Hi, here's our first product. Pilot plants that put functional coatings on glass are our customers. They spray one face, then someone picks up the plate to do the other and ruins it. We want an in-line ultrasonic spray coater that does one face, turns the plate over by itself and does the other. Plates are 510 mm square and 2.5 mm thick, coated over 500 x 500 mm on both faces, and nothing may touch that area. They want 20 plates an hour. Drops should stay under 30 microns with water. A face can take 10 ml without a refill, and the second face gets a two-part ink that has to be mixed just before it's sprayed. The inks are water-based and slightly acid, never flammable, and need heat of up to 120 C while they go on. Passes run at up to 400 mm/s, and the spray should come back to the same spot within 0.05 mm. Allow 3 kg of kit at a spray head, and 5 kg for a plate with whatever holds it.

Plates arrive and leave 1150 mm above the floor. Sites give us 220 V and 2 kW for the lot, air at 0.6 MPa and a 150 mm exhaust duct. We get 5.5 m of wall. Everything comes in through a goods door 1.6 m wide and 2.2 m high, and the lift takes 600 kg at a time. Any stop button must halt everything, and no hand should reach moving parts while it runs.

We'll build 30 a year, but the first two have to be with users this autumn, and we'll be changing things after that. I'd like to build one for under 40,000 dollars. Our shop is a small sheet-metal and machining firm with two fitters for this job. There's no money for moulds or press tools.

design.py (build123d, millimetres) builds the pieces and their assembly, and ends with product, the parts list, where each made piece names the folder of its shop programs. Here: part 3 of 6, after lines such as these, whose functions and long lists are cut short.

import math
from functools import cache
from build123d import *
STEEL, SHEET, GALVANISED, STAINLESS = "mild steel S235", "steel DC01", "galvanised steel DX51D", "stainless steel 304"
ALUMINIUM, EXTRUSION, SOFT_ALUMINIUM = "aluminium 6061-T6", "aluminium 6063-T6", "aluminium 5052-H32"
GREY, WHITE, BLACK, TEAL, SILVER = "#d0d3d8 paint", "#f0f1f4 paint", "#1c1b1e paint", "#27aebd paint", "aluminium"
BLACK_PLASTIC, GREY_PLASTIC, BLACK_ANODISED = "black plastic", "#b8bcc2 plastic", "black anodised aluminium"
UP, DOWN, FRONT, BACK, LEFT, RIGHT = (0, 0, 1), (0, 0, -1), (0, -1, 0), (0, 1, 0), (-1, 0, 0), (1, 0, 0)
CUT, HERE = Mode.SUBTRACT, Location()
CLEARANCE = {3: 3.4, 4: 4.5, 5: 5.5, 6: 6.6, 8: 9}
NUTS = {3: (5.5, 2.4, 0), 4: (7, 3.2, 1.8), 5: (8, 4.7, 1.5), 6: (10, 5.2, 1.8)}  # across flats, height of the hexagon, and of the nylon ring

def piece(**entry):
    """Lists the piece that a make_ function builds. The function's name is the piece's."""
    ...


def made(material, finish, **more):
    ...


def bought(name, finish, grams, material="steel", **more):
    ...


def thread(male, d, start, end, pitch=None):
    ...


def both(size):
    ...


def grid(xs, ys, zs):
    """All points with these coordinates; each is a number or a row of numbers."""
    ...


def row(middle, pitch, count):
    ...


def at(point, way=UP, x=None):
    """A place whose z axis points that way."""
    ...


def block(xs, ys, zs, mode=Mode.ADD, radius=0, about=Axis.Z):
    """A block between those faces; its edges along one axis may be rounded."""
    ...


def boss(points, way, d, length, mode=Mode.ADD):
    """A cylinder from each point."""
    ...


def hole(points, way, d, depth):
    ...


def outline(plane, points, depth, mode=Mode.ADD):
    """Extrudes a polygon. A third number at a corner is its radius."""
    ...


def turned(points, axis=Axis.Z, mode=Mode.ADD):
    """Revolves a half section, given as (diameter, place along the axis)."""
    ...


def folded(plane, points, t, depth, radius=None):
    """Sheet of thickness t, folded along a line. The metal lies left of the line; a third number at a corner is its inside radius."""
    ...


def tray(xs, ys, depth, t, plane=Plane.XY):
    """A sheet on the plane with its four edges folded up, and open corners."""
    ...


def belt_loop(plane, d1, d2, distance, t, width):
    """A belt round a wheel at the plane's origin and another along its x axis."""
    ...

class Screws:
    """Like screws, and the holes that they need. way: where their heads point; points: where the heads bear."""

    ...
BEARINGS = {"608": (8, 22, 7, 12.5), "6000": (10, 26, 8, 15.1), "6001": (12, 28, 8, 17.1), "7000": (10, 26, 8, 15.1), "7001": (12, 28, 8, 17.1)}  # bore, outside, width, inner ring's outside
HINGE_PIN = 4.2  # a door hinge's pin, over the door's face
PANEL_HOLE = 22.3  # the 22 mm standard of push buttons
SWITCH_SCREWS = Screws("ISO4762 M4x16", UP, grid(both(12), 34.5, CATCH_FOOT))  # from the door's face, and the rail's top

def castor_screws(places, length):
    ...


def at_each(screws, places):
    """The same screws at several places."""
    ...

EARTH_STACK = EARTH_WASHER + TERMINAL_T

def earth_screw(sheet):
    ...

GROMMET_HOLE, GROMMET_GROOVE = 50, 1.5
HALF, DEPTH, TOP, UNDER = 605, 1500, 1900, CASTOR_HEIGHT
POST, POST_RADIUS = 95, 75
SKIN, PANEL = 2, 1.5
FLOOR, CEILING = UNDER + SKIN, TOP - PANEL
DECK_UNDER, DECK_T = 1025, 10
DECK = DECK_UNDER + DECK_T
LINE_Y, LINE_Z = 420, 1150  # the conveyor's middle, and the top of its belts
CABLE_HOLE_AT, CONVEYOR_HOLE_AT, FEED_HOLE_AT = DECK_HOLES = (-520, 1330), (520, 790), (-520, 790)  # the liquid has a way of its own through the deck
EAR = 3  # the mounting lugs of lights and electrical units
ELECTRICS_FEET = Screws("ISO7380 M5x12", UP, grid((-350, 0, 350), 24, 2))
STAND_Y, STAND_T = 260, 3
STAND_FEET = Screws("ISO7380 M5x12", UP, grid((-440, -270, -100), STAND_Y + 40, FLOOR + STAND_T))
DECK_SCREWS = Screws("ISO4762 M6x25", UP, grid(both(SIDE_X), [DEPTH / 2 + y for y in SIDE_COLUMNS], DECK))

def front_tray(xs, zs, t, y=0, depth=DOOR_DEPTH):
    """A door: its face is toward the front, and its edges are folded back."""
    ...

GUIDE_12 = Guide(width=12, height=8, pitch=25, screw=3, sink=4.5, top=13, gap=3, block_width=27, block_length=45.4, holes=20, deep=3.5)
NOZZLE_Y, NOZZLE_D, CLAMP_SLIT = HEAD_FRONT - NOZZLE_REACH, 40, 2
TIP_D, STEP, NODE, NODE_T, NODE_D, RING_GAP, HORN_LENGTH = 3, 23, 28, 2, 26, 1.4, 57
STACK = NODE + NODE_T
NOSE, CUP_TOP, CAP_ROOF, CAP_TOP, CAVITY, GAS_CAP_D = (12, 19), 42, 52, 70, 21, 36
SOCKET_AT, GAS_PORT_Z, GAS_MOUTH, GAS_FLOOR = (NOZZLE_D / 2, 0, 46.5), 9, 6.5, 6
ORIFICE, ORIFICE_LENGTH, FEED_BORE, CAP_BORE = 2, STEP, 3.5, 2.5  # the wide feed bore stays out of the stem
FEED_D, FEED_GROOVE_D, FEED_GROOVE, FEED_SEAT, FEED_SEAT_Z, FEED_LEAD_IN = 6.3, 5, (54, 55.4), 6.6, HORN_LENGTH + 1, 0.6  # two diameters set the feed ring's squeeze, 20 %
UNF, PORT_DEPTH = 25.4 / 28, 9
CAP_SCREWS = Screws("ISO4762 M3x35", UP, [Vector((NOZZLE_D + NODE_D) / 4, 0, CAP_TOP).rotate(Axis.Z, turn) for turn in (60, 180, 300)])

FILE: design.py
@made(STAINLESS, "stainless steel", threads=[thread(False, 6.35, (0, 0, CAP_TOP), (0, 0, CAP_TOP - 7), UNF)])
def make_nozzle_cap():
    """The socket goes in first. Its two leads are soldered to the electrodes, and fold into the room over the stack as the cap is pushed straight home."""
    with BuildPart() as cap:
        foot, pilot, floor = STACK + RING_GAP, NODE_D + 0.35, CAP_TOP - PORT_DEPTH
        turned([(CAVITY, foot), (pilot - 0.8, foot), (pilot, foot + 0.4), (pilot, CUP_TOP), (NOZZLE_D, CUP_TOP), (NOZZLE_D, CAP_TOP),
                (6.35, CAP_TOP), (6.35, CAP_TOP - 7), (5.5, CAP_TOP - 7), (5.5, floor), (CAP_BORE, floor), (CAP_BORE, FEED_SEAT_Z), (FEED_SEAT, FEED_SEAT_Z),  # liquid port 1/4-28 UNF
                (FEED_SEAT, CAP_ROOF + FEED_LEAD_IN), (FEED_SEAT + 2 * FEED_LEAD_IN, CAP_ROOF), (CAVITY, CAP_ROOF)])
        hole(SOCKET_AT, LEFT, 5, 12)
        CAP_SCREWS.clear()
    return cap.part


@made(STAINLESS, "stainless steel", threads=[thread(False, 28, (0, 0, NOSE[0]), (0, 0, NOSE[1]), 1)])
def make_gas_cap():
    with BuildPart() as cap:
        turned([(GAS_MOUTH, 2), (16, 2), (GAS_CAP_D, 5), (GAS_CAP_D, NOSE[1]), (28, NOSE[1]), (28, NOSE[0]), (28.4, NOSE[0]), (28.4, NOSE[0] - 2), (27, NOSE[0] - 2), (27, GAS_FLOOR), (GAS_MOUTH, GAS_FLOOR)])
        hole((-GAS_CAP_D / 2, 0, GAS_PORT_Z), RIGHT, 5, 7)
    return cap.part


def o_ring(bore, cord):
    with BuildPart() as ring:
        Torus((bore + cord) / 2, cord / 2)
    return ring.part


@piece(bought="ORING 21x1.8", material="rubber FKM")
def make_node_ring():
    return o_ring(21, 1.8)


@piece(bought="ORING 5x1", material="rubber FKM")
def make_feed_ring():
    return o_ring(FEED_GROOVE_D, 1)


@bought("flat-bottom tube fitting 1/4-28 UNF, PEEK, with ferrule, for 3.2 mm tube", "#cbb893 plastic", 2, "PEEK", threads=[thread(True, 6.35, (0, 0, 0), (0, 0, -6.5), UNF)])
def make_liquid_fitting():
    """Its ferrule seals on the port's floor, so its head stays clear of the cap."""
    with BuildPart() as fitting:
        turned([(1.6, -PORT_DEPTH), (5, -PORT_DEPTH), (5, -6.5), (6.35, -6.5), (6.35, 2), (8, 2), (8, 14), (3.2, 14), (3.2, 0), (1.6, 0)])
    return fitting.part


@bought("coaxial socket M5, 2 poles, for the transducer's lead", "nickel", 4, "brass", threads=[thread(True, 5, (0, 0, 0), (0, 0, -5))])
def make_nozzle_socket():
    with BuildPart() as socket:
        turned([(0, -5), (5, -5), (5, 0), (7, 0), (7, 5), (6, 5), (6, 16), (0, 16)])
    return socket.part


@bought("push-in elbow M5 with sealant on its thread, for 6 mm tube", "#2d62c4 plastic", 6, "PBT", threads=[thread(True, 5, (0, 0, 0), (0, 0, -5))])
def make_gas_elbow():
    with BuildPart() as elbow:
        turned([(0, -5), (5, -5), (5, 0), (8, 0), (8, 18), (0, 18)])
        boss((-5, 0, 13), RIGHT, 11, 21)
        hole((0, 0, -5), UP, 2.5, 18.5)
        hole((-2, 0, 13), RIGHT, 6, 18)
    return elbow.part


# ======================================================================== conveyors, drawn about the line's middle
CARRIER, COATED, CARRIER_WINDOW, FRAME_T, SUBSTRATE_T = 540, 500, 503, 4, 1  # the window leaves room for the glass's float and its own round corners
REBATE, REBATE_DEPTH, REBATE_RELIEF = 511, 1.5, 5  # glass to 3 thick and 510 square floats in the two frames' rebates, so that the rim shuts metal on metal
BELT_IN, BELT_W, BELT_T = COATED / 2, 20, 2
BELT_OUT = BELT_IN + BELT_W
DRUM_D, DRUM_X, RAIL_OUT, RAIL_HALF, END_PLATE_T = 76, 675, 277, 630, 10
DRUM_Z = LINE_Z - BELT_T - DRUM_D / 2
SHAFT_D, JOURNAL_D, FLAT_DEPTH, HUB, DRIVE_END, CROWN = 15, 12, 1, 12, 44, 0.4
LEGS_X, LEG_W, LEG_T = both(400), 60, 8
FRONT_AND_REAR = [HERE, Rot(0, 0, 180)]
END_PLATE_SCREWS = Screws("ISO4762 M5x16", FRONT, grid((-95, -60), -RAIL_OUT - END_PLATE_T, both(15)))  # from a drum's axis
END_PLATES = [Pos(DRUM_X, 0, DRUM_Z), Pos(-DRUM_X, 0, DRUM_Z) * Rot(0, 180, 0)]
LEG_SCREWS = Screws("ISO4762 M5x16", FRONT, grid(both(15), -RAIL_OUT - LEG_T, DRUM_Z))
LEG_FEET = Screws("ISO4762 M6x20", UP, grid(both(15), 13 - BELT_IN, DECK + LEG_T))
LEGS = [Pos(x, 0, 0) for x in LEGS_X]
LIP_IN, LIP_TOP, FLARE, FLARE_LENGTH = BELT_OUT + 1, LINE_Z + 10, 5, 25  # a rail's guide lip, and the lead-in at each end
EYE_Z, EYE_W, EYE_H, EYE_Y = 1188, 72, 28, (-RAIL_OUT - 41, -RAIL_OUT - 18)
EYES_X = {"left": (-172, 77, 460), "right": (-172, 241, 460)}  # the second on the rear rail, the others on the front rail
FIBRES_X, FIBRE_Z, FIBRE_TAIL = (-560, -258, 560), LINE_Z + FRAME_T + SUBSTRATE_T / 2, 12
EYE_BRACKET_SCREWS = Screws("ISO7380 M5x8", FRONT, grid(both(15), -RAIL_OUT - SKIN, LINE_Z - 20))
EYE_SCREWS = Screws("ISO4762 M3x35", UP, grid(both(20), sum(EYE_Y) / 2, EYE_Z + EYE_H))
EYE_RAILS = (FRONT_AND_REAR[0], FRONT_AND_REAR[1], FRONT_AND_REAR[0])
EYES = {s: [rail * Pos(x, 0, 0) for rail, x in zip(EYE_RAILS, xs)] for s, xs in EYES_X.items()}
FIBRE_HEADS = [rail * at((x, -RAIL_OUT, FIBRE_Z), FRONT, RIGHT) for rail, x in zip(EYE_RAILS, FIBRES_X)]
ENTRY_BLOCK, ENTRY_BLOCK_T, ENTRY_PLACE = 66, 12, at((-DRUM_X, -RAIL_OUT - END_PLATE_T, DRUM_Z), FRONT, RIGHT)  # at the front of the right booth's entry
ENTRY_SCREWS = Screws("ISO4762 M5x20", UP, grid(both(14), both(14), ENTRY_BLOCK_T))
GEAR_MOTOR = "brushless gear motor 24 V 40 W, 50:1, 3 N m, 0.2 to 60 rpm, with encoder, hollow shaft 12 with flat"
GEARHEAD, GEAR_MOTOR_LENGTH = 42, 108
GEAR_MOTOR_SCREWS = Screws("ISO4762 M4x50", UP, grid(both(22), both(22), GEARHEAD))
CONVEYOR_MOTOR_PLACE = at((DRUM_X, RAIL_OUT + END_PLATE_T, DRUM_Z), BACK, UP)
CAP_FLANGE, CAP_PLACE = 4, at((DRUM_X, -RAIL_OUT - END_PLATE_T, DRUM_Z), FRONT, UP)
BEARING_CAP_SCREWS = Screws("ISO7380 M4x12", UP, [(p.X, p.Y, CAP_FLANGE) for p in GEAR_MOTOR_SCREWS.points])
HOT_HALF, HOT_T, HOT_POST, HOT_DEGREES = 240, 12, 100, 120  # the heating plate lies 3 under the carrier, and dries the film from below
HOT_POSTS = grid(both(200), both(228), DECK)
HOT_SCREWS = Screws("ISO10642 M5x20", UP, [(x, y, z + HOT_POST + HOT_T) for x, y, z in HOT_POSTS])
CYLINDER = "compact air cylinder 20 x 20, inside thread M6, with reed switches and flow controls"
CYLINDER_HALF, CYLINDER_LENGTH, CYLINDER_STROKE, ROD_OUT = 17.75, 57, 20, 6  # ISO 21287
CYLINDER_HOLES, CYLINDER_PORTS = [(c, c, 0) for c in both(11)], (6, CYLINDER_LENGTH - 6)
STOP_D, STOP_TOP, GUIDE_FLANGE, GUIDE_FLANGE_D = 16, LINE_Z - 5 - DECK, 6, 44
STOP_SCREWS = Screws("ISO4762 M4x70", UP, [(x, y, CYLINDER_LENGTH + GUIDE_FLANGE) for x, y, _ in CYLINDER_HOLES])
STOP_PLACE = Pos((CARRIER + STOP_D) / 2, 0, DECK)


def all_round(screws):
    """A front rail's screws and the rear rail's."""
    return [screws.moved(turn) for turn in FRONT_AND_REAR]

@made(ALUMINIUM, SILVER)
def make_deck():
    line = Pos(0, LINE_Y, 0)
    with BuildPart() as deck:
        block(both(HALF - 5), (POST + 2, DEPTH - POST - 2), (DECK_UNDER, DECK), radius=5)
        DECK_SCREWS.clear()
        for screws in all_round(at_each(LEG_FEET, LEGS)):
            screws.moved(line).tap(30)
        STOP_SCREWS.moved(line * STOP_PLACE).tap(80)
        HOT_SCREWS.moved(line).tap(HOT_T + HOT_POST + DECK_T)
        hole([(*p, DECK) for p in DECK_HOLES], DOWN, GROMMET_HOLE, DECK_T)
    return deck.part


@bought("rubber grommet for a 50 mm hole in 10 mm plate", "black rubber", 15, "rubber")
def make_deck_grommet():
    with BuildPart() as grommet:
        turned([(44, -DECK_T), (GROMMET_HOLE + 0.6, -DECK_T), (GROMMET_HOLE + 0.6, 0), (58, 0), (58, 3), (44, 3)])
    return grommet.part


@made(EXTRUSION, SILVER)
def make_conveyor_rail():
    top, low, start = LINE_Z - BELT_T, DRUM_Z - 32, Plane.YZ.offset(-RAIL_HALF)
    with BuildPart() as rail:
        outline(start, [(-RAIL_OUT, low, 1), (-BELT_IN, low, 1), (-BELT_IN, top, 1), (-LIP_IN, top), (-LIP_IN, LIP_TOP, 1), (-RAIL_OUT, LIP_TOP, 1)], 2 * RAIL_HALF)
        block(both(RAIL_HALF), (7 - RAIL_OUT, -BELT_IN - 4), (low + 5, top - 5), CUT, radius=2, about=Axis.X)
        for side in both(1):
            outline(Plane.XY.offset(top), [(side * (RAIL_HALF - FLARE_LENGTH), -LIP_IN), (side * RAIL_HALF, -LIP_IN), (side * RAIL_HALF, -LIP_IN - FLARE)], LIP_TOP - top, CUT)
        hole(grid(FIBRES_X, -RAIL_OUT, FIBRE_Z), BACK, 4, RAIL_OUT - LIP_IN)
        at_each(END_PLATE_SCREWS, END_PLATES).tap(18)
        at_each(LEG_SCREWS, LEGS).tap(18)
        at_each(EYE_BRACKET_SCREWS, [Pos(x, 0, 0) for x in sorted({*EYES_X["left"], *EYES_X["right"]})]).tap(10)
    return rail.part


def bearing_seat(x, z, inner):
    """For a 6001, in a plate whose inner face is at y = -inner. The outer ring floats, so that the frame's width doesn't load it."""
    hole((x, -inner, z), FRONT, BEARINGS["6001"][1], BEARINGS["6001"][2] + 0.3)
    hole((x, -inner, z), FRONT, 23, END_PLATE_T)


def drum_plate(nose, *screws):
    """nose: the radius of its outer corners. screws: those of what sits on it."""
    r = DRUM_D / 2
    with BuildPart() as plate:
        outline(Plane.XZ.offset(RAIL_OUT), [(-110, -r, 3), (r, -r, nose), (r, r, nose), (-110, r, 3)], END_PLATE_T)
        bearing_seat(0, 0, RAIL_OUT)
        END_PLATE_SCREWS.clear()
        for pattern in screws:
            pattern.moved(at((0, -RAIL_OUT - END_PLATE_T, 0), FRONT, RIGHT)).tap(60)
    return plate.part


@made(ALUMINIUM, SILVER)
def make_end_plate():
    return drum_plate(DRUM_D / 2 - 1, GEAR_MOTOR_SCREWS)


@made(ALUMINIUM, SILVER)
def make_square_end_plate():
    """At both ends of the right booth's front rail."""
    return drum_plate(3, GEAR_MOTOR_SCREWS, ENTRY_SCREWS)


@made(ALUMINIUM, SILVER)
def make_entry_block():
    """It closes the bearing's seat in the square end plate."""
    with BuildPart() as cover:
        block(both(ENTRY_BLOCK / 2), both(ENTRY_BLOCK / 2), (0, ENTRY_BLOCK_T), radius=3)
        ENTRY_SCREWS.clear()
    return cover.part


@made(ALUMINIUM, SILVER)
def make_bearing_cap():
    """On the front of the drive end, in the holes that the gear motor has at the rear."""
    with BuildPart() as cap:
        turned([(23, 0), (74, 0), (74, CAP_FLANGE), (48, CAP_FLANGE), (48, 9), (46, 10), (23, 10)])
        BEARING_CAP_SCREWS.clear()
    return cap.part


@made(EXTRUSION, SILVER)
def make_conveyor_leg():  # angle 90 x 60 x 8
    back = -RAIL_OUT - LEG_T
    with BuildPart() as leg:
        outline(Plane.YZ.offset(-LEG_W / 2), [(back, DECK), (back + 60, DECK), (back + 60, DECK + LEG_T), (-RAIL_OUT, DECK + LEG_T), (-RAIL_OUT, DECK + 90), (back, DECK + 90)], LEG_W)
        LEG_SCREWS.clear()
        LEG_FEET.clear()
    return leg.part


def cross_shaft(shoulder, front=0, rear=0):
    """Along y, with flats on top for the pulleys' set screws. front, rear: how far it stands out of a plate, with a flat."""
    j, d, plate = JOURNAL_D, SHAFT_D - 0.03, shoulder + END_PLATE_T
    tight, free = (j + 0.01) / 2, (j - 0.02) / 2  # k6 in the bearing, and a sliding fit in a gear or motor

    def half(side, out):
        end = [(free, plate), (free, plate + out - 0.5), (free - 0.5, plate + out), (0, plate + out)] if out else [(tight - 0.5, plate - 1), (0, plate - 1)]
        return [(r, side * y) for r, y in ((d / 2, shoulder), (tight, shoulder), (tight, plate - 1.5), *end)]
    with BuildPart() as shaft:
        with BuildSketch():
            Polygon(*half(-1, front)[::-1], *half(1, rear), align=None)
        revolve(axis=Axis.Y)
        for side, out in zip(both(1), (front, rear)):
            block(both(d), (side * (BELT_IN - HUB), side * BELT_IN), (SHAFT_D / 2 - FLAT_DEPTH, d), CUT)
            if out:
                block(both(d), (side * (plate + 1), side * (plate + out)), (j / 2 - FLAT_DEPTH, d), CUT)
    return shaft.part


@made("stainless steel 303", "stainless steel")
def make_conveyor_drive_shaft():
    return cross_shaft(RAIL_OUT, rear=DRIVE_END - 6)


@made("stainless steel 303", "stainless steel")
def make_conveyor_idler_shaft():
    return cross_shaft(RAIL_OUT)


def belt_pulley(d, hub_d):
    """Along z, from the hub's end. Its crown keeps the belt in the middle. The set screw is on +x."""
    edge, end = d - CROWN, HUB + BELT_W
    with BuildPart() as pulley:
        turned([(SHAFT_D, 0), (hub_d - 1, 0), (hub_d, 0.5), (hub_d, HUB), (edge, HUB), (d, HUB + 6), (d, end - 6), (edge, end - 0.5), (edge - 1, end), (SHAFT_D, end)])
        hole((0, 0, HUB / 2), RIGHT, 5, hub_d / 2)
    return pulley.part


PULLEY_PLACE = at((0, HUB - BELT_IN, 0), FRONT, UP)  # on a shaft's front end
PULLEY_SCREW = Screws("ISO4026 M5x6", UP, [(0, HUB / 2 - BELT_IN, SHAFT_D / 2 - FLAT_DEPTH + 6)])


@made(ALUMINIUM, SILVER)
def make_conveyor_pulley():
    return belt_pulley(DRUM_D, 30)


def edge_belt(d, x):
    with BuildPart() as belt:
        belt_loop(Plane((-x, -BELT_IN, 0), x_dir=RIGHT, z_dir=FRONT), d, d, 2 * x, BELT_T, BELT_W)
    return belt.part


@bought("elastic flat belt, green PU, 20 x 2, cut 2830 long, stretched on and welded endless in place", "#0e7a48 plastic", 140, "rubber")
def make_conveyor_belt():
    return edge_belt(DRUM_D, DRUM_X)


@bought(GEAR_MOTOR, "#3a3c40 paint", 1140, "aluminium")
def make_gear_motor_case():
    with BuildPart() as case:
        block(both(30), both(30), (0, GEARHEAD), radius=5)
        boss((0, 0, GEARHEAD), UP, 52, GEAR_MOTOR_LENGTH - GEARHEAD)
        hole((0, 0, 0), UP, 14, 3)
        hole((0, 0, 2.95), UP, 20.1, GEARHEAD - 2.9)
        GEAR_MOTOR_SCREWS.clear()
    return case.part


@bought(GEAR_MOTOR, "bright steel", 60)
def make_gear_motor_output():
    with BuildPart() as output:
        turned([(JOURNAL_D + 0.04, 3), (20, 3), (20, GEARHEAD), (JOURNAL_D + 0.04, GEARHEAD)])
        block((JOURNAL_D / 2 - FLAT_DEPTH + 0.02, 7), both(5), (3, GEARHEAD))
    return output.part


@bought(CYLINDER, SILVER, 130, "aluminium")
def make_cylinder_body():
    with BuildPart() as body:
        block(both(CYLINDER_HALF), both(CYLINDER_HALF), (0, CYLINDER_LENGTH), radius=4)
        hole((0, 0, 8), UP, 20, CYLINDER_STROKE + 10)
        hole((0, 0, 8), UP, 10.1, CYLINDER_LENGTH)
        hole(grid(CYLINDER_HALF, 0, CYLINDER_PORTS), LEFT, 4.2, 5)
        hole(CYLINDER_HOLES, UP, 4.2, CYLINDER_LENGTH)
    return body.part


@bought(CYLINDER, "chrome", 40, threads=[thread(False, 6, (0, 0, CYLINDER_LENGTH + ROD_OUT), (0, 0, CYLINDER_LENGTH + ROD_OUT - 12))])
def make_cylinder_rod():
    tip = CYLINDER_LENGTH + ROD_OUT
    with BuildPart() as rod:
        turned([(0, 8), (19.9, 8), (19.9, 18), (10, 18), (10, tip), (6, tip), (6, tip - 12), (0, tip - 12)])
    return rod.part


PIN_STUD, PIN_RELIEF = 10, 2
PIN_THREAD = [thread(True, 6, (0, 0, -PIN_STUD), (0, 0, -PIN_RELIEF))]


def rod_pin(d, length):
    with BuildPart() as pin:
        turned([(0, -PIN_STUD), (5, -PIN_STUD), (6, 0.5 - PIN_STUD), (6, -PIN_RELIEF), (4.7, -PIN_RELIEF), (4.7, 0), (d, 0), (d, length - 1), (d - 2, length), (0, length)])
        hole((0, -d, length - 4), BACK, 2.5, 2 * d)  # a bar through it tightens the pin
    return pin.part


@made("stainless steel 303", "stainless steel", threads=PIN_THREAD)
def make_stop_pin():
    return rod_pin(STOP_D - 0.1, STOP_TOP - CYLINDER_LENGTH - ROD_OUT)


@made("brass C360", "brass")
def make_stop_guide():  # it takes the carrier's knock, which the cylinder's rod wouldn't bear
    low, flange, top = CYLINDER_LENGTH, CYLINDER_LENGTH + GUIDE_FLANGE, STOP_TOP - 5
    with BuildPart() as guide:
        turned([(STOP_D, low), (GUIDE_FLANGE_D, low), (GUIDE_FLANGE_D, flange), (23, flange), (23, top - 0.5), (22, top), (STOP_D, top)])
        STOP_SCREWS.clear()
    return guide.part


@made(STAINLESS, "stainless steel")
def make_drip_tray():  # its corners are drawn open, and are welded shut after folding
    with BuildPart() as pan:
        tray(both(256), both(215), 30, 1)
    return pan.part


@bought(f"heating plate 480 x 480 x 12, aluminium, insulated below, 220 V 600 W, to {HOT_DEGREES} C, with thermocouple, thermal cut-out and earth terminal", BLACK_ANODISED, 4200, "aluminium")
def make_heating_plate():
    under = DECK + HOT_POST
    with BuildPart() as plate:
        block(both(HOT_HALF), both(HOT_HALF), (under, under + HOT_T), radius=5)
        block((150, 200), (140, 190), (under - 25, under), radius=4)  # terminal box
        HOT_SCREWS.clear()
    return plate.part


@bought("hexagon standoff M5 x 100, male and female, stainless", "stainless steel", 42, "stainless steel", threads=[thread(True, 5, (0, 0, 0), (0, 0, -8)), thread(False, 5, (0, 0, HOT_POST), (0, 0, HOT_POST - 12))])
def make_plate_standoff():
    return hexagon_standoff(5, HOT_POST, 8, 12)


def hexagon_standoff(d, length, stud, tapped):
    with BuildPart() as post:
        with BuildSketch():
            RegularPolygon(NUTS[d][0] / 2, 6, major_radius=False)
        extrude(amount=length)
        boss((0, 0, 0), DOWN, d, stud)
        hole((0, 0, length), DOWN, d, tapped)
    return post.part


@made(SHEET, WHITE)
def make_photocell_bracket():
    with BuildPart() as bracket:
        folded(Plane.YZ.offset(-28), [(-RAIL_OUT, LINE_Z - 32), (-RAIL_OUT, EYE_Z), (EYE_Y[0], EYE_Z)], SKIN, 56)
        EYE_BRACKET_SCREWS.clear()
        EYE_SCREWS.clear()
    return bracket.part


@bought("fibre-optic photocell 24 V, PNP, with a threshold that is taught, and M8 plug", "white plastic", 40, "ABS")
def make_photocell():
    with BuildPart() as eye:
        block(both(EYE_W / 2), EYE_Y, (EYE_Z, EYE_Z + EYE_H), radius=3)
        EYE_SCREWS.clear()
    return eye.part


def sensor_barrel(d, threaded, tail):
    """Its hexagon seats on z = 0, and it looks along -z."""
    with BuildPart() as barrel:
        with BuildSketch():
            RegularPolygon(NUTS[d][0] / 2, 6, major_radius=False)
        extrude(amount=2.5)
        boss((0, 0, -threaded), UP, d, threaded + tail)
    return barrel.part


@bought("diffuse fibre head M4, coaxial, 10 mm range, for 2.2 mm fibre", "nickel", 2, "brass", threads=[thread(True, 4, (0, 0, 0), (0, 0, -5.5))])
def make_fibre_head():
    return sensor_barrel(4, 5.5, FIBRE_TAIL)


CARRIER_SCREWS = Screws("ISO10642 M3x8", UP, [p for p in grid((-259, 0, 259), (-259, 0, 259), FRAME_T + SUBSTRATE_T / 2) if p[:2] != (0, 0)])


def carrier_sheet(z0, z1):
    block(both(CARRIER / 2), both(CARRIER / 2), (z0, z1), radius=8)


def glass_rebate(side):
    """In the inner face of the lower or the upper frame. Its corners are relieved for those of the glass."""
    with BuildSketch(Plane.XY.offset(side * SUBSTRATE_T / 2)) as rebate:
        Rectangle(REBATE, REBATE)
        with GridLocations(REBATE - 3, REBATE - 3, 2, 2):
            Circle(REBATE_RELIEF / 2)
    extrude(rebate.sketch, amount=side * REBATE_DEPTH, mode=CUT)


@made(SOFT_ALUMINIUM, SILVER)
def make_carrier_base():
    with BuildPart() as frame:
        carrier_sheet(-SUBSTRATE_T / 2 - FRAME_T, -SUBSTRATE_T / 2)
        block(both(CARRIER_WINDOW / 2), both(CARRIER_WINDOW / 2), both(5), CUT, radius=3)
        glass_rebate(-1)
        CARRIER_SCREWS.tap(10)
    return frame.part


@made(SOFT_ALUMINIUM, SILVER)
def make_carrier_top():
    with BuildPart() as frame:
        carrier_sheet(SUBSTRATE_T / 2, SUBSTRATE_T / 2 + FRAME_T)
        block(both(CARRIER_WINDOW / 2), both(CARRIER_WINDOW / 2), both(5), CUT, radius=3)
        glass_rebate(1)
        CARRIER_SCREWS.clear()
    return frame.part


@made(STAINLESS, "stainless steel")
def make_substrate():  # the test sheet that comes in the carrier
    with BuildPart() as sheet:
        carrier_sheet(*both(SUBSTRATE_T / 2))
        hole(CARRIER_SCREWS.points, DOWN, CLEARANCE[3], 8)
    return sheet.part


# ======================================================================== syringe pump, gas set
# A pump's back is on y = 0. The pusher is drawn at the bottom of its stroke.
PUMPS_X, PUMP_Z, PUMP_T, PUMP_STROKE = (-295, -150), 305, 8, 60
PUMP_RAIL, PUMP_RAIL_Z, PUSHER_Z, LEAD_SCREW_Y, SYRINGE_Y, SHELF_Z = 112, 90, 60, -45, -80, (28, 36)
PUSHER_BACK, PUSHER_TOP, VALVE_Z = -PUMP_T - GUIDE_12.top, PUSHER_Z + 30, 252
PUMP_RAIL_PLACE = at((0, -PUMP_T, PUMP_RAIL_Z + 3), FRONT, UP)
PUMP_CARRIAGE_PLACE = at((0, -PUMP_T, PUSHER_Z), FRONT, UP)
PUMP_RAIL_SCREWS = GUIDE_12.rail_screws(PUMP_RAIL).moved(PUMP_RAIL_PLACE)
PUSHER_SCREWS = GUIDE_12.block_screws().moved(PUMP_CARRIAGE_PLACE)
PUMP_SHELF_SCREWS = Screws("ISO10642 M4x16", BACK, grid(both(14), 0, sum(SHELF_Z) / 2))
STEPPER_SCREWS = Screws("ISO4762 M3x12", UP, grid(both(15.5), (LEAD_SCREW_Y - 15.5, LEAD_SCREW_Y + 15.5), SHELF_Z[1]))  # NEMA 17
LEAD_NUT_SCREWS = Screws("ISO4762 M3x10", UP, grid(both(8), LEAD_SCREW_Y, PUSHER_TOP + 3.5))
PLUNGER_SCREW = Screws("ISO4762 M4x20", DOWN, [(0, SYRINGE_Y, PUSHER_TOP - 12)])
PUMP_VALVE_SCREWS = Screws("ISO10642 M4x16", BACK, grid(both(10), 0, VALVE_Z + 16))
PUMP_FEET = Screws("ISO4762 M5x20", FRONT, [(-36, -PUMP_T, 280), (36, -PUMP_T, 12)])
PUMP_PLACES = [Pos(x, STAND_Y, PUMP_Z) for x in PUMPS_X]
GAS_SET_AT, BOTTLES_AT, CUP_D, CUP_H = (-395, STAND_Y, 560), [(20, 220, FLOOR), (160, 220, FLOOR)], 120, 130  # the second bottle is for the booth that has two pumps
GAS_SET_SCREWS, AIR_OUTLET = Screws("ISO4762 M4x12", FRONT, grid(both(28), -EAR, 40)), (21, -25, -13)
AIR_VALVE_T, AIR_VALVE_HALF, AIR_VALVE_PORTS, AIR_VALVE_GLAND, STOP_VALVE = 18, 13.5, both(9.5), (76, -9, 27.5), Pos(-425, STAND_Y, 250)
AIR_VALVE_SCREWS = Screws("ISO4762 M3x25", FRONT, grid(both(8), -AIR_VALVE_T, -9))
PUMP_GUIDE = "profile rail and carriage miniature 12, long, 112 long, 3.72 kN"
STEPPER = "stepper motor NEMA 17, 24 V 1.5 A, 0.4 N m, with absolute encoder, lead screw Tr8 x 2, 135 long, and nut"
SYRINGE = "gas-tight syringe 12.5 mL, 60 mm stroke, borosilicate barrel, PTFE seal"


@made(SHEET, "#55585e paint")
def make_pump_stand():
    with BuildPart() as stand:
        folded(Plane.YZ.offset(-470), [(STAND_Y, 700), (STAND_Y, FLOOR), (STAND_Y + 70, FLOOR)], STAND_T, 400)
        STAND_FEET.clear()
        at_each(PUMP_FEET, PUMP_PLACES).rivet_holes(PUMP_T, STAND_T)
        GAS_SET_SCREWS.moved(Pos(GAS_SET_AT)).rivet_holes(EAR, STAND_T)
        AIR_VALVE_SCREWS.moved(STOP_VALVE).clear()
    return stand.part


@made(ALUMINIUM, BLACK_ANODISED)
def make_pump_plate():
    with BuildPart() as plate:
        block(both(46), (-PUMP_T, 0), (0, 292), radius=4, about=Axis.Y)
        PUMP_RAIL_SCREWS.tap(14)
        PUMP_SHELF_SCREWS.clear()
        PUMP_VALVE_SCREWS.clear()
        PUMP_FEET.clear()
    return plate.part


@made(ALUMINIUM, BLACK_ANODISED)
def make_pump_shelf():
    with BuildPart() as shelf:
        block(both(22), (LEAD_SCREW_Y - 22, -PUMP_T), SHELF_Z, radius=2)
        hole((0, LEAD_SCREW_Y, SHELF_Z[0]), UP, 22.2, 10)
        STEPPER_SCREWS.clear()
        PUMP_SHELF_SCREWS.tap()
    return shelf.part


@made(ALUMINIUM, BLACK_ANODISED)
def make_pump_pusher():
    leg, arm, end = PUSHER_BACK - GUIDE_12.flange, PUSHER_TOP - 12, SYRINGE_Y - 10
    with BuildPart() as pusher:
        outline(Plane.YZ.offset(-16), [(PUSHER_BACK, PUSHER_Z - 16), (PUSHER_BACK, PUSHER_TOP), (end, PUSHER_TOP), (end, arm), (leg, arm, 4), (leg, PUSHER_Z - 16)], 32)
        hole((0, LEAD_SCREW_Y, PUSHER_TOP), DOWN, 10.4, 12)
        PUSHER_SCREWS.clear()
        LEAD_NUT_SCREWS.tap(16)
        PLUNGER_SCREW.clear()
    return pusher.part


@bought(PUMP_GUIDE, "ground steel", 72)
def make_pump_rail():
    return GUIDE_12.rail(PUMP_RAIL)


@bought(PUMP_GUIDE, "ground steel", 54, threads=GUIDE_12.block_threads())
def make_pump_carriage():
    return GUIDE_12.carriage()


@bought(STEPPER, "black paint", 300, threads=STEPPER_SCREWS.threads(8, 12.5))
def make_stepper_case():
    face = (0, LEAD_SCREW_Y, SHELF_Z[0])
    with BuildPart() as case:
        block(both(21), (LEAD_SCREW_Y - 21, LEAD_SCREW_Y + 21), (SHELF_Z[0] - 56, SHELF_Z[0]), radius=5)
        boss(face, UP, 22, 2)
        hole((0, LEAD_SCREW_Y, SHELF_Z[0] + 2), DOWN, 8.1, 36)
        hole((0, LEAD_SCREW_Y, SHELF_Z[0] - 7.95), DOWN, 22.1, 22.1)
        STEPPER_SCREWS.tap(12.5)
    return case.part


@bought(STEPPER, "stainless steel", 110)
def make_stepper_lead_screw():
    with BuildPart() as screw:
        boss((0, LEAD_SCREW_Y, SHELF_Z[0] - 33), UP, 8, 168)
        boss((0, LEAD_SCREW_Y, SHELF_Z[0] - 8), DOWN, 22, 22)
    return screw.part


@bought(STEPPER, "brass", 12, "brass")
def make_lead_nut():
    with BuildPart() as nut:
        boss((0, LEAD_SCREW_Y, PUSHER_TOP), UP, 22, 3.5)
        boss((0, LEAD_SCREW_Y, PUSHER_TOP), DOWN, 10.2, 10)
        hole((0, LEAD_SCREW_Y, PUSHER_TOP - 10), UP, 8.1, 14)
        LEAD_NUT_SCREWS.clear(3.5)
    return nut.part


SYRINGE_THREAD = ((0, SYRINGE_Y, VALVE_Z), (0, SYRINGE_Y, VALVE_Z + 6), UNF)


@bought("3-port solenoid valve for liquids, PTFE, 24 V 3 W, ports 1/4-28 UNF", "#a9adb5 plastic", 140, "PTFE", threads=[thread(False, 6.35, *SYRINGE_THREAD), *PUMP_VALVE_SCREWS.threads(PUMP_T, 19)])
def make_pump_valve():
    with BuildPart() as valve:
        block(both(16), (SYRINGE_Y + 14, -PUMP_T), (VALVE_Z, VALVE_Z + 32), radius=3, about=Axis.Y)
        block(both(20), (SYRINGE_Y - 14, SYRINGE_Y + 14), (VALVE_Z, VALVE_Z + 38), radius=14, about=Axis.Y)
        hole((0, SYRINGE_Y, VALVE_Z), UP, 6.35, 6)  # the syringe seals on its floor
        hole((0, SYRINGE_Y, VALVE_Z), UP, 1.6, 19)
        hole((-20, SYRINGE_Y, VALVE_Z + 19), RIGHT, 3.2, 40)
        PUMP_VALVE_SCREWS.tap(19)
    return valve.part


@bought(SYRINGE, "clear", 45, "glass", threads=[thread(True, 6.35, *SYRINGE_THREAD)])
def make_syringe_barrel():
    with BuildPart() as barrel:
        with Locations((0, SYRINGE_Y, VALVE_Z)):
            add(syringe_barrel())
    return barrel.part


def syringe_barrel():
    with BuildPart() as barrel:
        turned([(1.6, 6), (6.35, 6), (6.35, -1), (26, -1), (26, -12), (22, -12), (22, -84), (28, -84), (28, -94), (16.3, -94), (16.3, -10), (1.6, -10)])
    return barrel.part


@bought(SYRINGE, "#5fb3bd plastic", 40, "stainless steel", threads=PLUNGER_SCREW.threads(12, 22))
def make_syringe_plunger():
    with BuildPart() as plunger:
        head = VALVE_Z - 11 - PUMP_STROKE  # it stops 1 short of the barrel's end
        boss((0, SYRINGE_Y, PUSHER_TOP), UP, 8, head - PUSHER_TOP)
        boss((0, SYRINGE_Y, head), DOWN, 16.25, 14)
        PLUNGER_SCREW.tap(22)
    return plunger.part


@bought("filter regulator 0.6 MPa with gauge, and a second outlet for 0 to 0.15 MPa with its own regulator and flow meter", "#3a3c40 paint", 520, "aluminium")
def make_gas_set():
    with BuildPart() as unit:
        block(both(36), (-EAR, 0), (-30, 50), radius=4, about=Axis.Y)
        block(both(21), (-46, -EAR), (-20, 20), radius=4)
        boss((0, -25, 20), UP, 28, 42)
        boss((0, -25, -20), DOWN, 34, 80)
        boss((0, -46, 0), FRONT, 40, 18)
        hole((-21, -25, 0), RIGHT, 6, 42)
        hole(AIR_OUTLET, LEFT, 6, 8)  # full pressure, for the cylinders
        GAS_SET_SCREWS.clear()
    return unit.part


@bought("air valve 5/2, 18 wide, ports G1/8, keeps its place without power, with two 24 V 3 W coils on one end and their common plug", "#55585e paint", 120, "aluminium")
def make_air_valve():  # its push-in fittings and silencers are left out
    t, h = AIR_VALVE_T, AIR_VALVE_HALF
    with BuildPart() as valve:
        block(both(30), (-t, 0), both(h), radius=1, about=Axis.X)
        block((-35, 42), (0.5 - t, -0.5), both(h - 1))
        block((42, 68), (0.5 - t, -0.5), (-h, 38.5))  # coil and plug
        boss(AIR_VALVE_GLAND, LEFT, 13, 8)
        hole(grid(AIR_VALVE_PORTS, -t / 2, h), DOWN, 9.7, 8)
        hole(grid((-16, 0, 16), -t / 2, -h), UP, 9.7, 8)  # the supply, between two exhausts
        AIR_VALVE_SCREWS.clear()
    return valve.part


@made(STEEL, GREY)
def make_bottle_cup():  # welded tight to the floor pan, it keeps the bottle upright, and holds its whole litre
    with BuildPart() as cup:
        turned([(CUP_D - 2 * SKIN, 0), (CUP_D, 0), (CUP_D, CUP_H), (CUP_D - 2 * SKIN, CUP_H)])
    return cup.part


@bought("reagent bottle 1 L, GL45, with a feed cap", "#5a3a1a plastic", 600, "glass")
def make_supply_bottle():
    with BuildPart() as bottle:
        turned([(0, 0), (100, 0), (100, 150), (48, 185), (54, 185), (54, 215), (10, 215), (10, 200), (40, 200), (40, 183), (93, 147), (93, 5), (0, 5)])
    return bottle.part


# ======================================================================== electrical plate: its face is on y = 0
PLATE_HALF, PLATE_H, UPPER_ROW, DUCT_Z, DIN_Z = 400, 430, 320, 185, 90
DRIVES_X, GENERATOR_X, SUPPLY_X, FILTER_X, STEPPER_DRIVERS_X, BELT_DRIVER_X, BOARD_X = (-360, -305, -250), -160, -70, 0, (60, 105), 150, 290
BREAKER_X, CONTACTORS_X, RELAY_X, PLC_X, HEATER_RELAY_X, TERMINALS_X = -322, (-276, -228), -180, -40, 75, 180
DEVICE_EAR, FLIPPER_GAS_SET, LATCH_VALVES = 88, Pos(-150, 0, 340), [Pos(-290, 0, z) for z in (270, 360)]
BOARD_W, BOARD_H, BOARD_T, BOARD_HOLES, STANDOFF = 110, 80, 1.6, (50, 35), 10
BOARD_PLUG_PITCH, BOARD_PLUG_ROW = 18, 30
BOARD_PLACE = at((BOARD_X, -STANDOFF, UPPER_ROW), FRONT, RIGHT)
BOARD_POSTS = grid((BOARD_X - BOARD_HOLES[0], BOARD_X + BOARD_HOLES[0]), 0, (UPPER_ROW - BOARD_HOLES[1], UPPER_ROW + BOARD_HOLES[1]))
BOARD_SCREWS = Screws("ISO4762 M3x6", FRONT, [(x, -STANDOFF - BOARD_T, z) for x, _, z in BOARD_POSTS])
DIN_T, DUCT_T = 1, 2
DIN_SCREWS = Screws("ISO7380 M4x10", FRONT, grid(both(345), -DIN_T, DIN_Z))
DUCT_SCREWS = Screws("ISO7380 M4x12", FRONT, grid(both(300), -DUCT_T, DUCT_Z))
CANOPY_SCREWS = Screws("ISO7380 M5x12", UP, grid((*both(120), *both(300)), 24, PLATE_H + PANEL))  # in the flipper
EVERY_PLATE_X = (DRIVES_X[0], SUPPLY_X, FILTER_X, BELT_DRIVER_X)
BOOTH_PLATE_X = (*DRIVES_X[1:], GENERATOR_X, STEPPER_DRIVERS_X[0])


def device_screws(xs):
    return Screws("ISO4762 M4x12", FRONT, grid(xs, -EAR, (UPPER_ROW - DEVICE_EAR, UPPER_ROW + DEVICE_EAR)))


def on_plate(xs, z=UPPER_ROW):
    return grid(xs, 0, z)


@made(GALVANISED, "zinc steel")
def make_electrical_plate():
    with BuildPart() as plate:
        front_tray(both(PLATE_HALF), (0, PLATE_H), SKIN, depth=40)
        ELECTRICS_FEET.clear()
        device_screws((*EVERY_PLATE_X, *BOOTH_PLATE_X, STEPPER_DRIVERS_X[1])).rivet_holes(EAR, SKIN)
        DIN_SCREWS.rivet_holes(DIN_T, SKIN)
        DUCT_SCREWS.rivet_holes(DUCT_T, SKIN)
        CANOPY_SCREWS.rivet_holes(PANEL, SKIN)
        GAS_SET_SCREWS.moved(FLIPPER_GAS_SET).rivet_holes(EAR, SKIN)
        at_each(AIR_VALVE_SCREWS, LATCH_VALVES).clear()
        hole(BOARD_POSTS, BACK, CLEARANCE[3], SKIN)
    return plate.part


def device(width, depth, height, fins=0):
    """A unit with two ears, plugs on its front, and cooling fins along one side."""
    with BuildPart() as unit:
        block(both(width / 2), (-depth, 0), both(height / 2), radius=2, about=Axis.Y)
        block(both(min(width / 2, 12)), (-EAR, 0), both(DEVICE_EAR + 7), radius=3, about=Axis.Y)
        device_screws(0).moved(Pos(0, 0, -UPPER_ROW)).clear()
        for z in (-0.3 * height, 0.05 * height):
            block(both(7), (-depth - 12, -depth), (z - 0.12 * height, z + 0.12 * height))
        for y in row(-depth / 2, 14, fins):
            block((width / 2 - 8, width / 2), (y - 4, y + 4), both(height / 2), CUT)
    return unit.part


@bought("AC servo drive 400 W, 220 V, 2.8 A, peak 9 A, with overload protection, safe torque off, and inputs for home, both limits and quick stop", "#2b2d31 plastic", 900, "aluminium")
def make_servo_drive():
    return device(44, 140, 160, 6)


@bought("ultrasonic generator 60 kHz, 15 W, 24 V, RS485", SILVER, 1600, "aluminium")
def make_ultrasonic_generator():
    return device(90, 160, 160, 8)


@bought("enclosed power supply 220 V to 24 V, 350 W, fused", SILVER, 800, "aluminium")
def make_power_supply():
    return device(50, 115, 160, 4)


@bought("mains filter 220 V 10 A", "nickel", 300)
def make_mains_filter():
    return device(50, 45, 100)


@bought("closed-loop stepper driver 24 V 2 A, 256 microsteps, with stop input", BLACK_PLASTIC, 220, "aluminium")
def make_stepper_driver():
    return device(32, 75, 118, 3)


@bought("brushless motor driver 24 V 5 A, with encoder and brake inputs and overload protection", "#27406e plastic", 220, "aluminium")
def make_belt_driver():
    return device(32, 75, 118, 3)


@bought("top-hat rail 35 x 7.5, 720 long", "zinc steel", 230)
def make_din_rail():
    with BuildPart() as rail:
        half = [(0, 13.5), (-6.5, 13.5), (-6.5, 17.5), (-7.5, 17.5), (-7.5, 12.5), (-DIN_T, 12.5)]
        outline(Plane.YZ.offset(-360), half + [(y, -z) for y, z in half[::-1]], 720)
        DIN_SCREWS.moved(Pos(0, 0, -DIN_Z)).clear()
    return rail.part


@bought("slotted wiring duct 40 x 40, 760 long", GREY_PLASTIC, 260, "PVC")
def make_wiring_duct():
    with BuildPart() as duct:
        block(both(380), (-40, 0), both(20))
        block(both(380), (-40, -DUCT_T), both(20 - DUCT_T), CUT)
        with Locations((0, -26, 0)):
            with GridLocations(55, 1, 14, 1):
                Box(16, 28, 40, mode=CUT)
        DUCT_SCREWS.moved(Pos(0, 0, -DUCT_Z)).clear()
    return duct.part


def din_device(width, depth, height):
    """A unit whose foot clips round a top-hat rail, with its terminals on two steps."""
    h = height / 2
    with BuildPart() as unit:
        outline(Plane.YZ.offset(-width / 2), [(-4, -h), (-4, -14), (-6.5, -14), (-6.5, -17.5), (-7.5, -17.5), (-7.5, 17.5), (-6.5, 17.5), (-6.5, 14), (-4, 14), (-4, h),
                                              (18 - depth, h), (18 - depth, h - 18), (-depth, h - 18), (-depth, 18 - h), (18 - depth, 18 - h), (18 - depth, -h)], width)
    return unit.part


@bought("circuit breaker C10 with 30 mA residual current trip, 2 poles, with clip for top-hat rail", "white plastic", 220, "PA6")
def make_circuit_breaker():
    return din_device(36, 72, 84)


@bought("safety contactor 18 A, 3 poles and a mirror contact, coil 24 V, with clip for top-hat rail", "#55585e plastic", 350, "PA6")
def make_contactor():
    return din_device(45, 88, 78)


@bought("safety relay 24 V, two channels and a feedback loop, two instant outputs and two delayed by 0.5 s, with clip for top-hat rail", "#e6bd2a plastic", 180, "PA6")
def make_safety_relay():
    return din_device(22.5, 112, 100)


@bought("solid-state relay 220 V 10 A, input 24 V, on its heat sink, with clip for top-hat rail", "#2b2d31 plastic", 210, "aluminium")
def make_heater_relay():
    return din_device(22.5, 100, 90)


@bought("PLC 24 V, 24 inputs, 16 outputs, 6 pulse axes, RS485, with clip for top-hat rail", "#2b2d31 plastic", 650, "ABS")
def make_plc():
    return din_device(182, 86, 90)


@bought("terminal strip, 30 ways with fuse and earth terminals, with clip for top-hat rail", GREY_PLASTIC, 300, "PA6")
def make_terminal_strip():
    return din_device(160, 48, 56)


@bought("hexagon standoff M3 x 10, male and female", "brass", 2, "brass", threads=[thread(True, 3, (0, 0, 0), (0, 0, -5)), thread(False, 3, (0, 0, STANDOFF), (0, 0, STANDOFF - 6))])
def make_standoff():
    return hexagon_standoff(3, STANDOFF, 5, 6)


@made("FR4", "green")
def make_interface_board():
    with BuildPart() as board:
        block(both(BOARD_W / 2), both(BOARD_H / 2), (0, BOARD_T))
        hole(grid(both(BOARD_HOLES[0]), both(BOARD_HOLES[1]), 0), UP, 3.2, BOARD_T)
    return board.part


# ======================================================================== flipper cabinet, drawn in place
FLIPPER_HALF, FLIPPER_FRONT, FLIPPER_DEPTH, FLIPPER_TOP = 475, -160, 1000, 1797
PROFILE, SLOT, LIP, CORE = 40, 8.2, 3, 6.8  # 40 x 40 profile with 8 mm slots and a core for M8
BASE_T, INFILL_T, INFILL_LAP, FLIPPER_DOOR_DEPTH = 10, 1.5, 12.5, 18
BASE = UNDER + BASE_T
POST_X, POST_FRONT, POST_REAR = FLIPPER_HALF - PROFILE / 2, FLIPPER_FRONT + PROFILE / 2, FLIPPER_FRONT + FLIPPER_DEPTH - PROFILE / 2
FLIPPER_MID = (POST_FRONT + POST_REAR) / 2
CLEAR_X, CLEAR_Y = POST_X - PROFILE / 2, (POST_REAR - POST_FRONT - PROFILE) / 2  # half the room between the posts
FRONT_RAILS = (BASE + PROFILE / 2, 348, 792, FLIPPER_TOP - PROFILE / 2)
SIDE_RAILS = (FRONT_RAILS[0], 910, 1420, FRONT_RAILS[3])
MULLION_X, INNER_RAIL_Y = 217, -80
MULLION_Z, MULLION_LENGTH = (FRONT_RAILS[2] + FRONT_RAILS[3]) / 2, FRONT_RAILS[3] - FRONT_RAILS[2] - PROFILE
FLIPPER_CASTORS = grid(both(392), (FLIPPER_FRONT + 85, FLIPPER_FRONT + FLIPPER_DEPTH - 85), UNDER)

FLIPPER_CASTOR_SCREWS = castor_screws(FLIPPER_CASTORS, 20)
BASE_SCREWS = Screws("ISO10642 M8x30", DOWN, grid(both(POST_X), (POST_FRONT, POST_REAR), UNDER))
LID_SCREWS = Screws("ISO7380 M8x20", UP, grid(both(POST_X), (POST_FRONT, POST_REAR), FLIPPER_TOP + INFILL_T))
ELECTRICS_IN_FLIPPER = Pos(0, 420, BASE)
DOOR_PLAY, FLIPPER_DOOR_OPENS = 5, 180
UPPER_DOOR_Z, LOWER_DOOR_Z = ((a + PROFILE / 2 + DOOR_PLAY, b - PROFILE / 2 - DOOR_PLAY) for a, b in (FRONT_RAILS[2:], FRONT_RAILS[1:3]))
HINGE_X = CLEAR_X - DOOR_PLAY / 2
FLUSH_HINGE = "flush hinge 60 x 17 with nested leaves, stainless"  # the leaves lie in the door's gap, and only the knuckle shows
POST_LEAF_SCREWS = Screws("ISO10642 M4x10", FRONT, grid(both(21), 0.2 - DOOR_PLAY / 2, -6))
DOOR_LEAF_SCREWS = Screws("ISO7380 M4x6", FRONT, grid(both(6), -DOOR_PLAY / 2 - SKIN, -11.5))


def door_hinges(side, zs):
    return [at((side * HINGE_X, FLIPPER_FRONT, z), FRONT, (0, 0, -side)) for z in zs]


UPPER_HINGES, LEFT_HINGES, RIGHT_HINGES = door_hinges(-1, (900, 1668)), door_hinges(-1, (450, 690)), door_hinges(1, (450, 690))
CATCHES_X = (-50, 50, 140)
FLIPPER_CATCHES = [Pos(x, FLIPPER_FRONT, z + PROFILE / 2) for x, z in zip(CATCHES_X, (FRONT_RAILS[1], FRONT_RAILS[1], FRONT_RAILS[2]))]
HANDLES = [at((x, FLIPPER_FRONT, z), FRONT, RIGHT) for x, z in ((138, 1269), (-50, 562), (50, 562))]
HANDLE_SCREWS = Screws("ISO4762 M5x12", DOWN, grid(0, both(60), -SKIN))
TOUCH_PANEL_PLACE = at((-119, FLIPPER_FRONT, 1317), FRONT, RIGHT)
TOUCH_PANEL_SCREWS = Screws("ISO7380 M4x8", DOWN, grid(both(155), both(100), -SKIN))
FLIPPER_CONTROL_Z, FLIPPER_SELECTORS, FLIPPER_STOP, FLIPPER_BUTTONS = 1143, (-264, -119), -192, (-48, 25)
INFILL_OUT = SLOT / 2 - 0.35  # a panel's folded edges are 7.5 deep in the 8.2 slots, which leaves room for the fold's error and the coat
FLIPPER_PORTS = [(-POST_X - INFILL_OUT, y, z) for y, z in ((0, 390), (80, 240), (200, 240))]  # isolator, mains, air
FLIPPER_LINKS = grid(both(60), POST_FRONT - INFILL_OUT, 300)  # in the low back panel, which is drawn as a front one
VENT_Y = -30
VENT_PLACES = [at((-POST_X - INFILL_OUT, y, 560), LEFT, FRONT) for y in (VENT_Y, 2 * FLIPPER_MID - VENT_Y)]  # both flanks are drawn as the left one
VENT_SCREWS = Screws("ISO7380 M4x10", DOWN, grid(0, both(72), -INFILL_T))
INLET_EARTH, BASE_EARTH = at((INFILL_T - POST_X - INFILL_OUT, 270, 240), RIGHT, UP), at((320, 260, BASE), UP, LEFT)
BASE_EARTH_SCREW = Screws("ISO7380 M5x10", UP, [(0, 0, EARTH_STACK)]).moved(BASE_EARTH)
CANOPY_HALF, CANOPY_Y, CANOPY_Z, CANOPY_RIM = 430, (-55, 720), BASE + PLATE_H, 25
SHIELD_FACE = CANOPY_Y[0] - PANEL
SHIELD_HOLE = (-330, SHIELD_FACE, 480)
SHIELD_SCREWS = Screws("ISO7380 M4x12", FRONT, grid(row(0, 380, 3), SHIELD_FACE, CANOPY_Z + 14))
SHIELD_FEET = Screws("ISO7380 M5x10", UP, grid(both(250), SHIELD_FACE - 14, BASE + PANEL))


def on_door(xs, out=0):
    return [at(p, FRONT, RIGHT) for p in grid(xs, FLIPPER_FRONT - out, FLIPPER_CONTROL_Z)]


def profile_section(plane, slots=(0, 90, 180, 270)):
    """A corner post has two slots, and its outer corner is round."""
    half, mouth = PROFILE / 2, SLOT / 2
    with BuildSketch(plane) as section:
        Rectangle(PROFILE, PROFILE)
        if len(slots) == 2:
            fillet(section.vertices().sort_by_distance((half, -half, 0))[0], half - 1)
            with Locations((9, -9)):
                Circle(5, mode=CUT)
        fillet(section.vertices().filter_by(lambda v: min(abs(v.X), abs(v.Y)) > half - 0.1), 2)
        side = [(mouth, half), (mouth, half - LIP), (11, half - LIP), (11, 13.5), (6.5, 9), (mouth, 9), (mouth, 7)]  # a groove in the floor takes the edge of a panel
        for turn in slots:
            Polygon(*side[::-1], *[(-x, y) for x, y in side], align=None, rotation=turn, mode=CUT)
        Circle(CORE / 2, mode=CUT)
    return section.sketch


def profile(length, way, slots=(0, 90, 180, 270)):
    """A length of profile about its middle, with both ends tapped M8."""
    way = Vector(way)
    extrude(profile_section(Plane((0, 0, 0), x_dir=RIGHT if way.X == 0 else BACK, z_dir=way), slots), amount=length / 2, both=True)
    for end in (way, -way):
        hole(end * (length / 2), -end, 8, 22)


def joint_screws(places, way, length):
    """The screw in one end of each of these profiles. Its head slides in the slot of the next one."""
    return Screws("ISO7380 M8x20", way, [Vector(p) + Vector(way) * (length / 2 + LIP) for p in places])


def slot_nuts(way):
    """For a standard, in the slot on that side of a cross profile."""
    return [at(Vector(x, 0, 0) + Vector(way) * (PROFILE / 2 - LIP), -Vector(way), RIGHT) for x in both(STANDARD_HOLES)]


POST_Z = (BASE + FLIPPER_TOP) / 2
KEY_HOLE = 6.5  # the hexagon key reaches a joint's screw through it


def corner_post(place, across, along, hinges=()):
    """Drawn as the front right post. across, along: the heights of the rails that meet it on its -x and its +y side."""
    with BuildPart() as post:
        profile(FLIPPER_TOP - BASE, UP, (0, 90))
        hole(grid(-PROFILE / 2, 0, [z - POST_Z for z in across]), RIGHT, KEY_HOLE, PROFILE)
        hole(grid(0, PROFILE / 2, [z - POST_Z for z in along]), FRONT, KEY_HOLE, PROFILE)
        if hinges:
            at_each(POST_LEAF_SCREWS, hinges).moved(place.inverse()).tap()
    return post.part


RIGHT_POST, LEFT_POST = Pos(POST_X, POST_FRONT, POST_Z), Location((-POST_X, POST_FRONT, POST_Z), (0, 0, 270))
REAR_POSTS = [Location((POST_X, POST_REAR, POST_Z), (0, 0, 90)), Location((-POST_X, POST_REAR, POST_Z), (0, 0, 180))]


@made(EXTRUSION, SILVER)
def make_right_post():
    return corner_post(RIGHT_POST, FRONT_RAILS, SIDE_RAILS, RIGHT_HINGES)


@made(EXTRUSION, SILVER)
def make_left_post():
    return corner_post(LEFT_POST, SIDE_RAILS, FRONT_RAILS, UPPER_HINGES + LEFT_HINGES)


@made(EXTRUSION, SILVER)
def make_rear_post():
    return corner_post(HERE, SIDE_RAILS, SIDE_RAILS)


@made(EXTRUSION, SILVER)
def make_cross_profile():
    with BuildPart() as rail:
        profile(2 * CLEAR_X, RIGHT)
    return rail.part


@made(EXTRUSION, SILVER)
def make_door_profile():
    with BuildPart() as rail:
        profile(2 * CLEAR_X, RIGHT)
        hole((MULLION_X, 0, -PROFILE / 2), UP, KEY_HOLE, PROFILE)
        at_each(SWITCH_SCREWS, [Pos(x, -PROFILE / 2, PROFILE / 2) for x in CATCHES_X]).tap(18)
    return rail.part


@made(EXTRUSION, SILVER)
def make_side_profile():
    with BuildPart() as rail:
        profile(2 * CLEAR_Y, BACK)
        hole((-PROFILE / 2, INNER_RAIL_Y - FLIPPER_MID, 0), RIGHT, KEY_HOLE, PROFILE)
    return rail.part


@made(EXTRUSION, SILVER)
def make_mullion():
    with BuildPart() as mullion:
        profile(MULLION_LENGTH, UP)
    return mullion.part


def flipper_plan(z0, z1, inset):
    block(both(FLIPPER_HALF - inset), (FLIPPER_FRONT + inset, FLIPPER_FRONT + FLIPPER_DEPTH - inset), (z0, z1), radius=PROFILE / 2 - 1 - inset)


@made(ALUMINIUM, SILVER)
def make_flipper_base():
    with BuildPart() as base:
        flipper_plan(UNDER, BASE, 0)
        BASE_SCREWS.clear()
        FLIPPER_CASTOR_SCREWS.tap(20)
        ELECTRICS_FEET.moved(ELECTRICS_IN_FLIPPER).tap(20)
        BASE_EARTH_SCREW.tap(20)
        SHIELD_FEET.tap(20)
    return base.part


@made(SOFT_ALUMINIUM, SILVER)
def make_canopy():
    """A tray over the electrics. It catches what drips or drops from the work."""
    with BuildPart() as canopy:  # its corners are drawn open, and are welded shut after folding
        tray(both(CANOPY_HALF), CANOPY_Y, CANOPY_RIM, PANEL, Plane.XY.offset(CANOPY_Z))
        CANOPY_SCREWS.moved(ELECTRICS_IN_FLIPPER).clear()
        SHIELD_SCREWS.rivet_holes(PANEL, PANEL)
    return canopy.part


@made(SOFT_ALUMINIUM, SILVER)
def make_electrics_shield():  # behind the lower doors, so that only a tool opens the mains bay
    top = CANOPY_Z + CANOPY_RIM
    with BuildPart() as shield:
        folded(Plane.YZ.offset(-CANOPY_HALF), [(SHIELD_FACE - 24, BASE), (CANOPY_Y[0], BASE), (CANOPY_Y[0], top)], PANEL, 2 * CANOPY_HALF)
        block(both(POST_X - 5), (SHIELD_FACE, CANOPY_Y[0]), (BASE + PROFILE + 2, top))
        hole(SHIELD_HOLE, BACK, GROMMET_HOLE, PANEL)
        SHIELD_SCREWS.clear()
        SHIELD_FEET.clear()
    return shield.part


@made(SOFT_ALUMINIUM, GREY)
def make_flipper_lid():
    with BuildPart() as lid:
        flipper_plan(FLIPPER_TOP, FLIPPER_TOP + INFILL_T, 0)
        LID_SCREWS.clear()
    return lid.part


def between(a, b):
    """A panel's edges, in the slots of two profiles."""
    return a + PROFILE / 2 - INFILL_LAP, b - PROFILE / 2 + INFILL_LAP


def front_infill(xs, zs):
    with BuildPart() as panel:
        front_tray(between(*xs), between(*zs), INFILL_T, POST_FRONT - INFILL_OUT, 2 * INFILL_OUT)
    return panel.part


def side_infill(zs):
    tray(between(POST_FRONT, POST_REAR), between(*zs), 2 * INFILL_OUT, INFILL_T, Plane.YZ.offset(-POST_X - INFILL_OUT))


ABOUT_FLIPPER = Pos(0, 2 * FLIPPER_MID, 0) * Rot(0, 0, 180)  # takes a front or left panel to the rear or the right


@made(SOFT_ALUMINIUM, GREY)
def make_plinth_panel():
    return front_infill(both(POST_X), FRONT_RAILS[:2])


@made(SOFT_ALUMINIUM, GREY)
def make_narrow_panel():
    return front_infill((MULLION_X, POST_X), FRONT_RAILS[2:])


@made(SOFT_ALUMINIUM, GREY)
def make_low_back_panel():
    with BuildPart() as panel:
        add(front_infill(both(POST_X), SIDE_RAILS[:2]))
        hole(FLIPPER_LINKS, BACK, PANEL_HOLE, INFILL_T)
    return panel.part


@made(SOFT_ALUMINIUM, GREY)
def make_mid_back_panel():
    return front_infill(both(POST_X), SIDE_RAILS[1:3])


@made(SOFT_ALUMINIUM, GREY)
def make_high_back_panel():
    return front_infill(both(POST_X), SIDE_RAILS[2:])


def vented_infill(place):
    side_infill(SIDE_RAILS[:2])
    VENT_SCREWS.moved(place).clear()
    x, y, z = place.position
    block((x, x + INFILL_T), (y - 48, y + 48), (z - 62, z + 62), CUT)


@made(SOFT_ALUMINIUM, GREY)
def make_inlet_panel():
    with BuildPart() as panel:
        vented_infill(VENT_PLACES[0])
        hole(FLIPPER_PORTS, RIGHT, PANEL_HOLE, INFILL_T)
        earth_screw(INFILL_T).moved(INLET_EARTH).clear()
    return panel.part


@made(SOFT_ALUMINIUM, GREY)
def make_low_flank_panel():
    with BuildPart() as panel:
        vented_infill(VENT_PLACES[1])
    return panel.part


@made(SOFT_ALUMINIUM, GREY)
def make_high_flank_panel():
    with BuildPart() as panel:
        side_infill(SIDE_RAILS[2:])
    return panel.part


@bought("louvred filter vent 120 x 160", "white plastic", 110, "ABS", threads=VENT_SCREWS.threads(INFILL_T, 12))
def make_filter_vent():
    with BuildPart() as vent:
        block(both(60), both(80), (0, 24), radius=5)
        with Locations((0, 0, 12)):
            with GridLocations(1, 13, 1, 9):
                Box(92, 6, 24, mode=CUT)
        VENT_SCREWS.tap(12)
    return vent.part


def nested_leaf(side, fingers):
    """A leaf stands 0.2 off the face that it isn't screwed to."""
    for x0, x1 in fingers:
        block((x0, x1), (side * DOOR_PLAY / 2, side * (0.2 - DOOR_PLAY / 2)), (-17, 1))
        boss((x0, 0, HINGE_PIN), RIGHT, 8, x1 - x0)


@bought(FLUSH_HINGE, "stainless steel", 34, "stainless steel")
def make_post_leaf():
    with BuildPart() as leaf:
        nested_leaf(1, [(-30, -12.1), (12.1, 30)])
        boss((-30, 0, HINGE_PIN), RIGHT, 4, 60)
        POST_LEAF_SCREWS.clear()
    return leaf.part


@bought(FLUSH_HINGE, "stainless steel", 18, "stainless steel", threads=DOOR_LEAF_SCREWS.threads(SKIN, SKIN + DOOR_PLAY - 0.2))
def make_door_leaf():
    with BuildPart() as leaf:
        nested_leaf(-1, [both(12)])
        hole((-30, 0, HINGE_PIN), RIGHT, 4.1, 60)
        DOOR_LEAF_SCREWS.tap(8)
    return leaf.part


def flipper_door(xs, zs, hinges, handle):
    front_tray(xs, zs, SKIN, FLIPPER_FRONT, FLIPPER_DOOR_DEPTH)
    at_each(DOOR_LEAF_SCREWS, hinges).clear()
    HANDLE_SCREWS.moved(handle).clear()
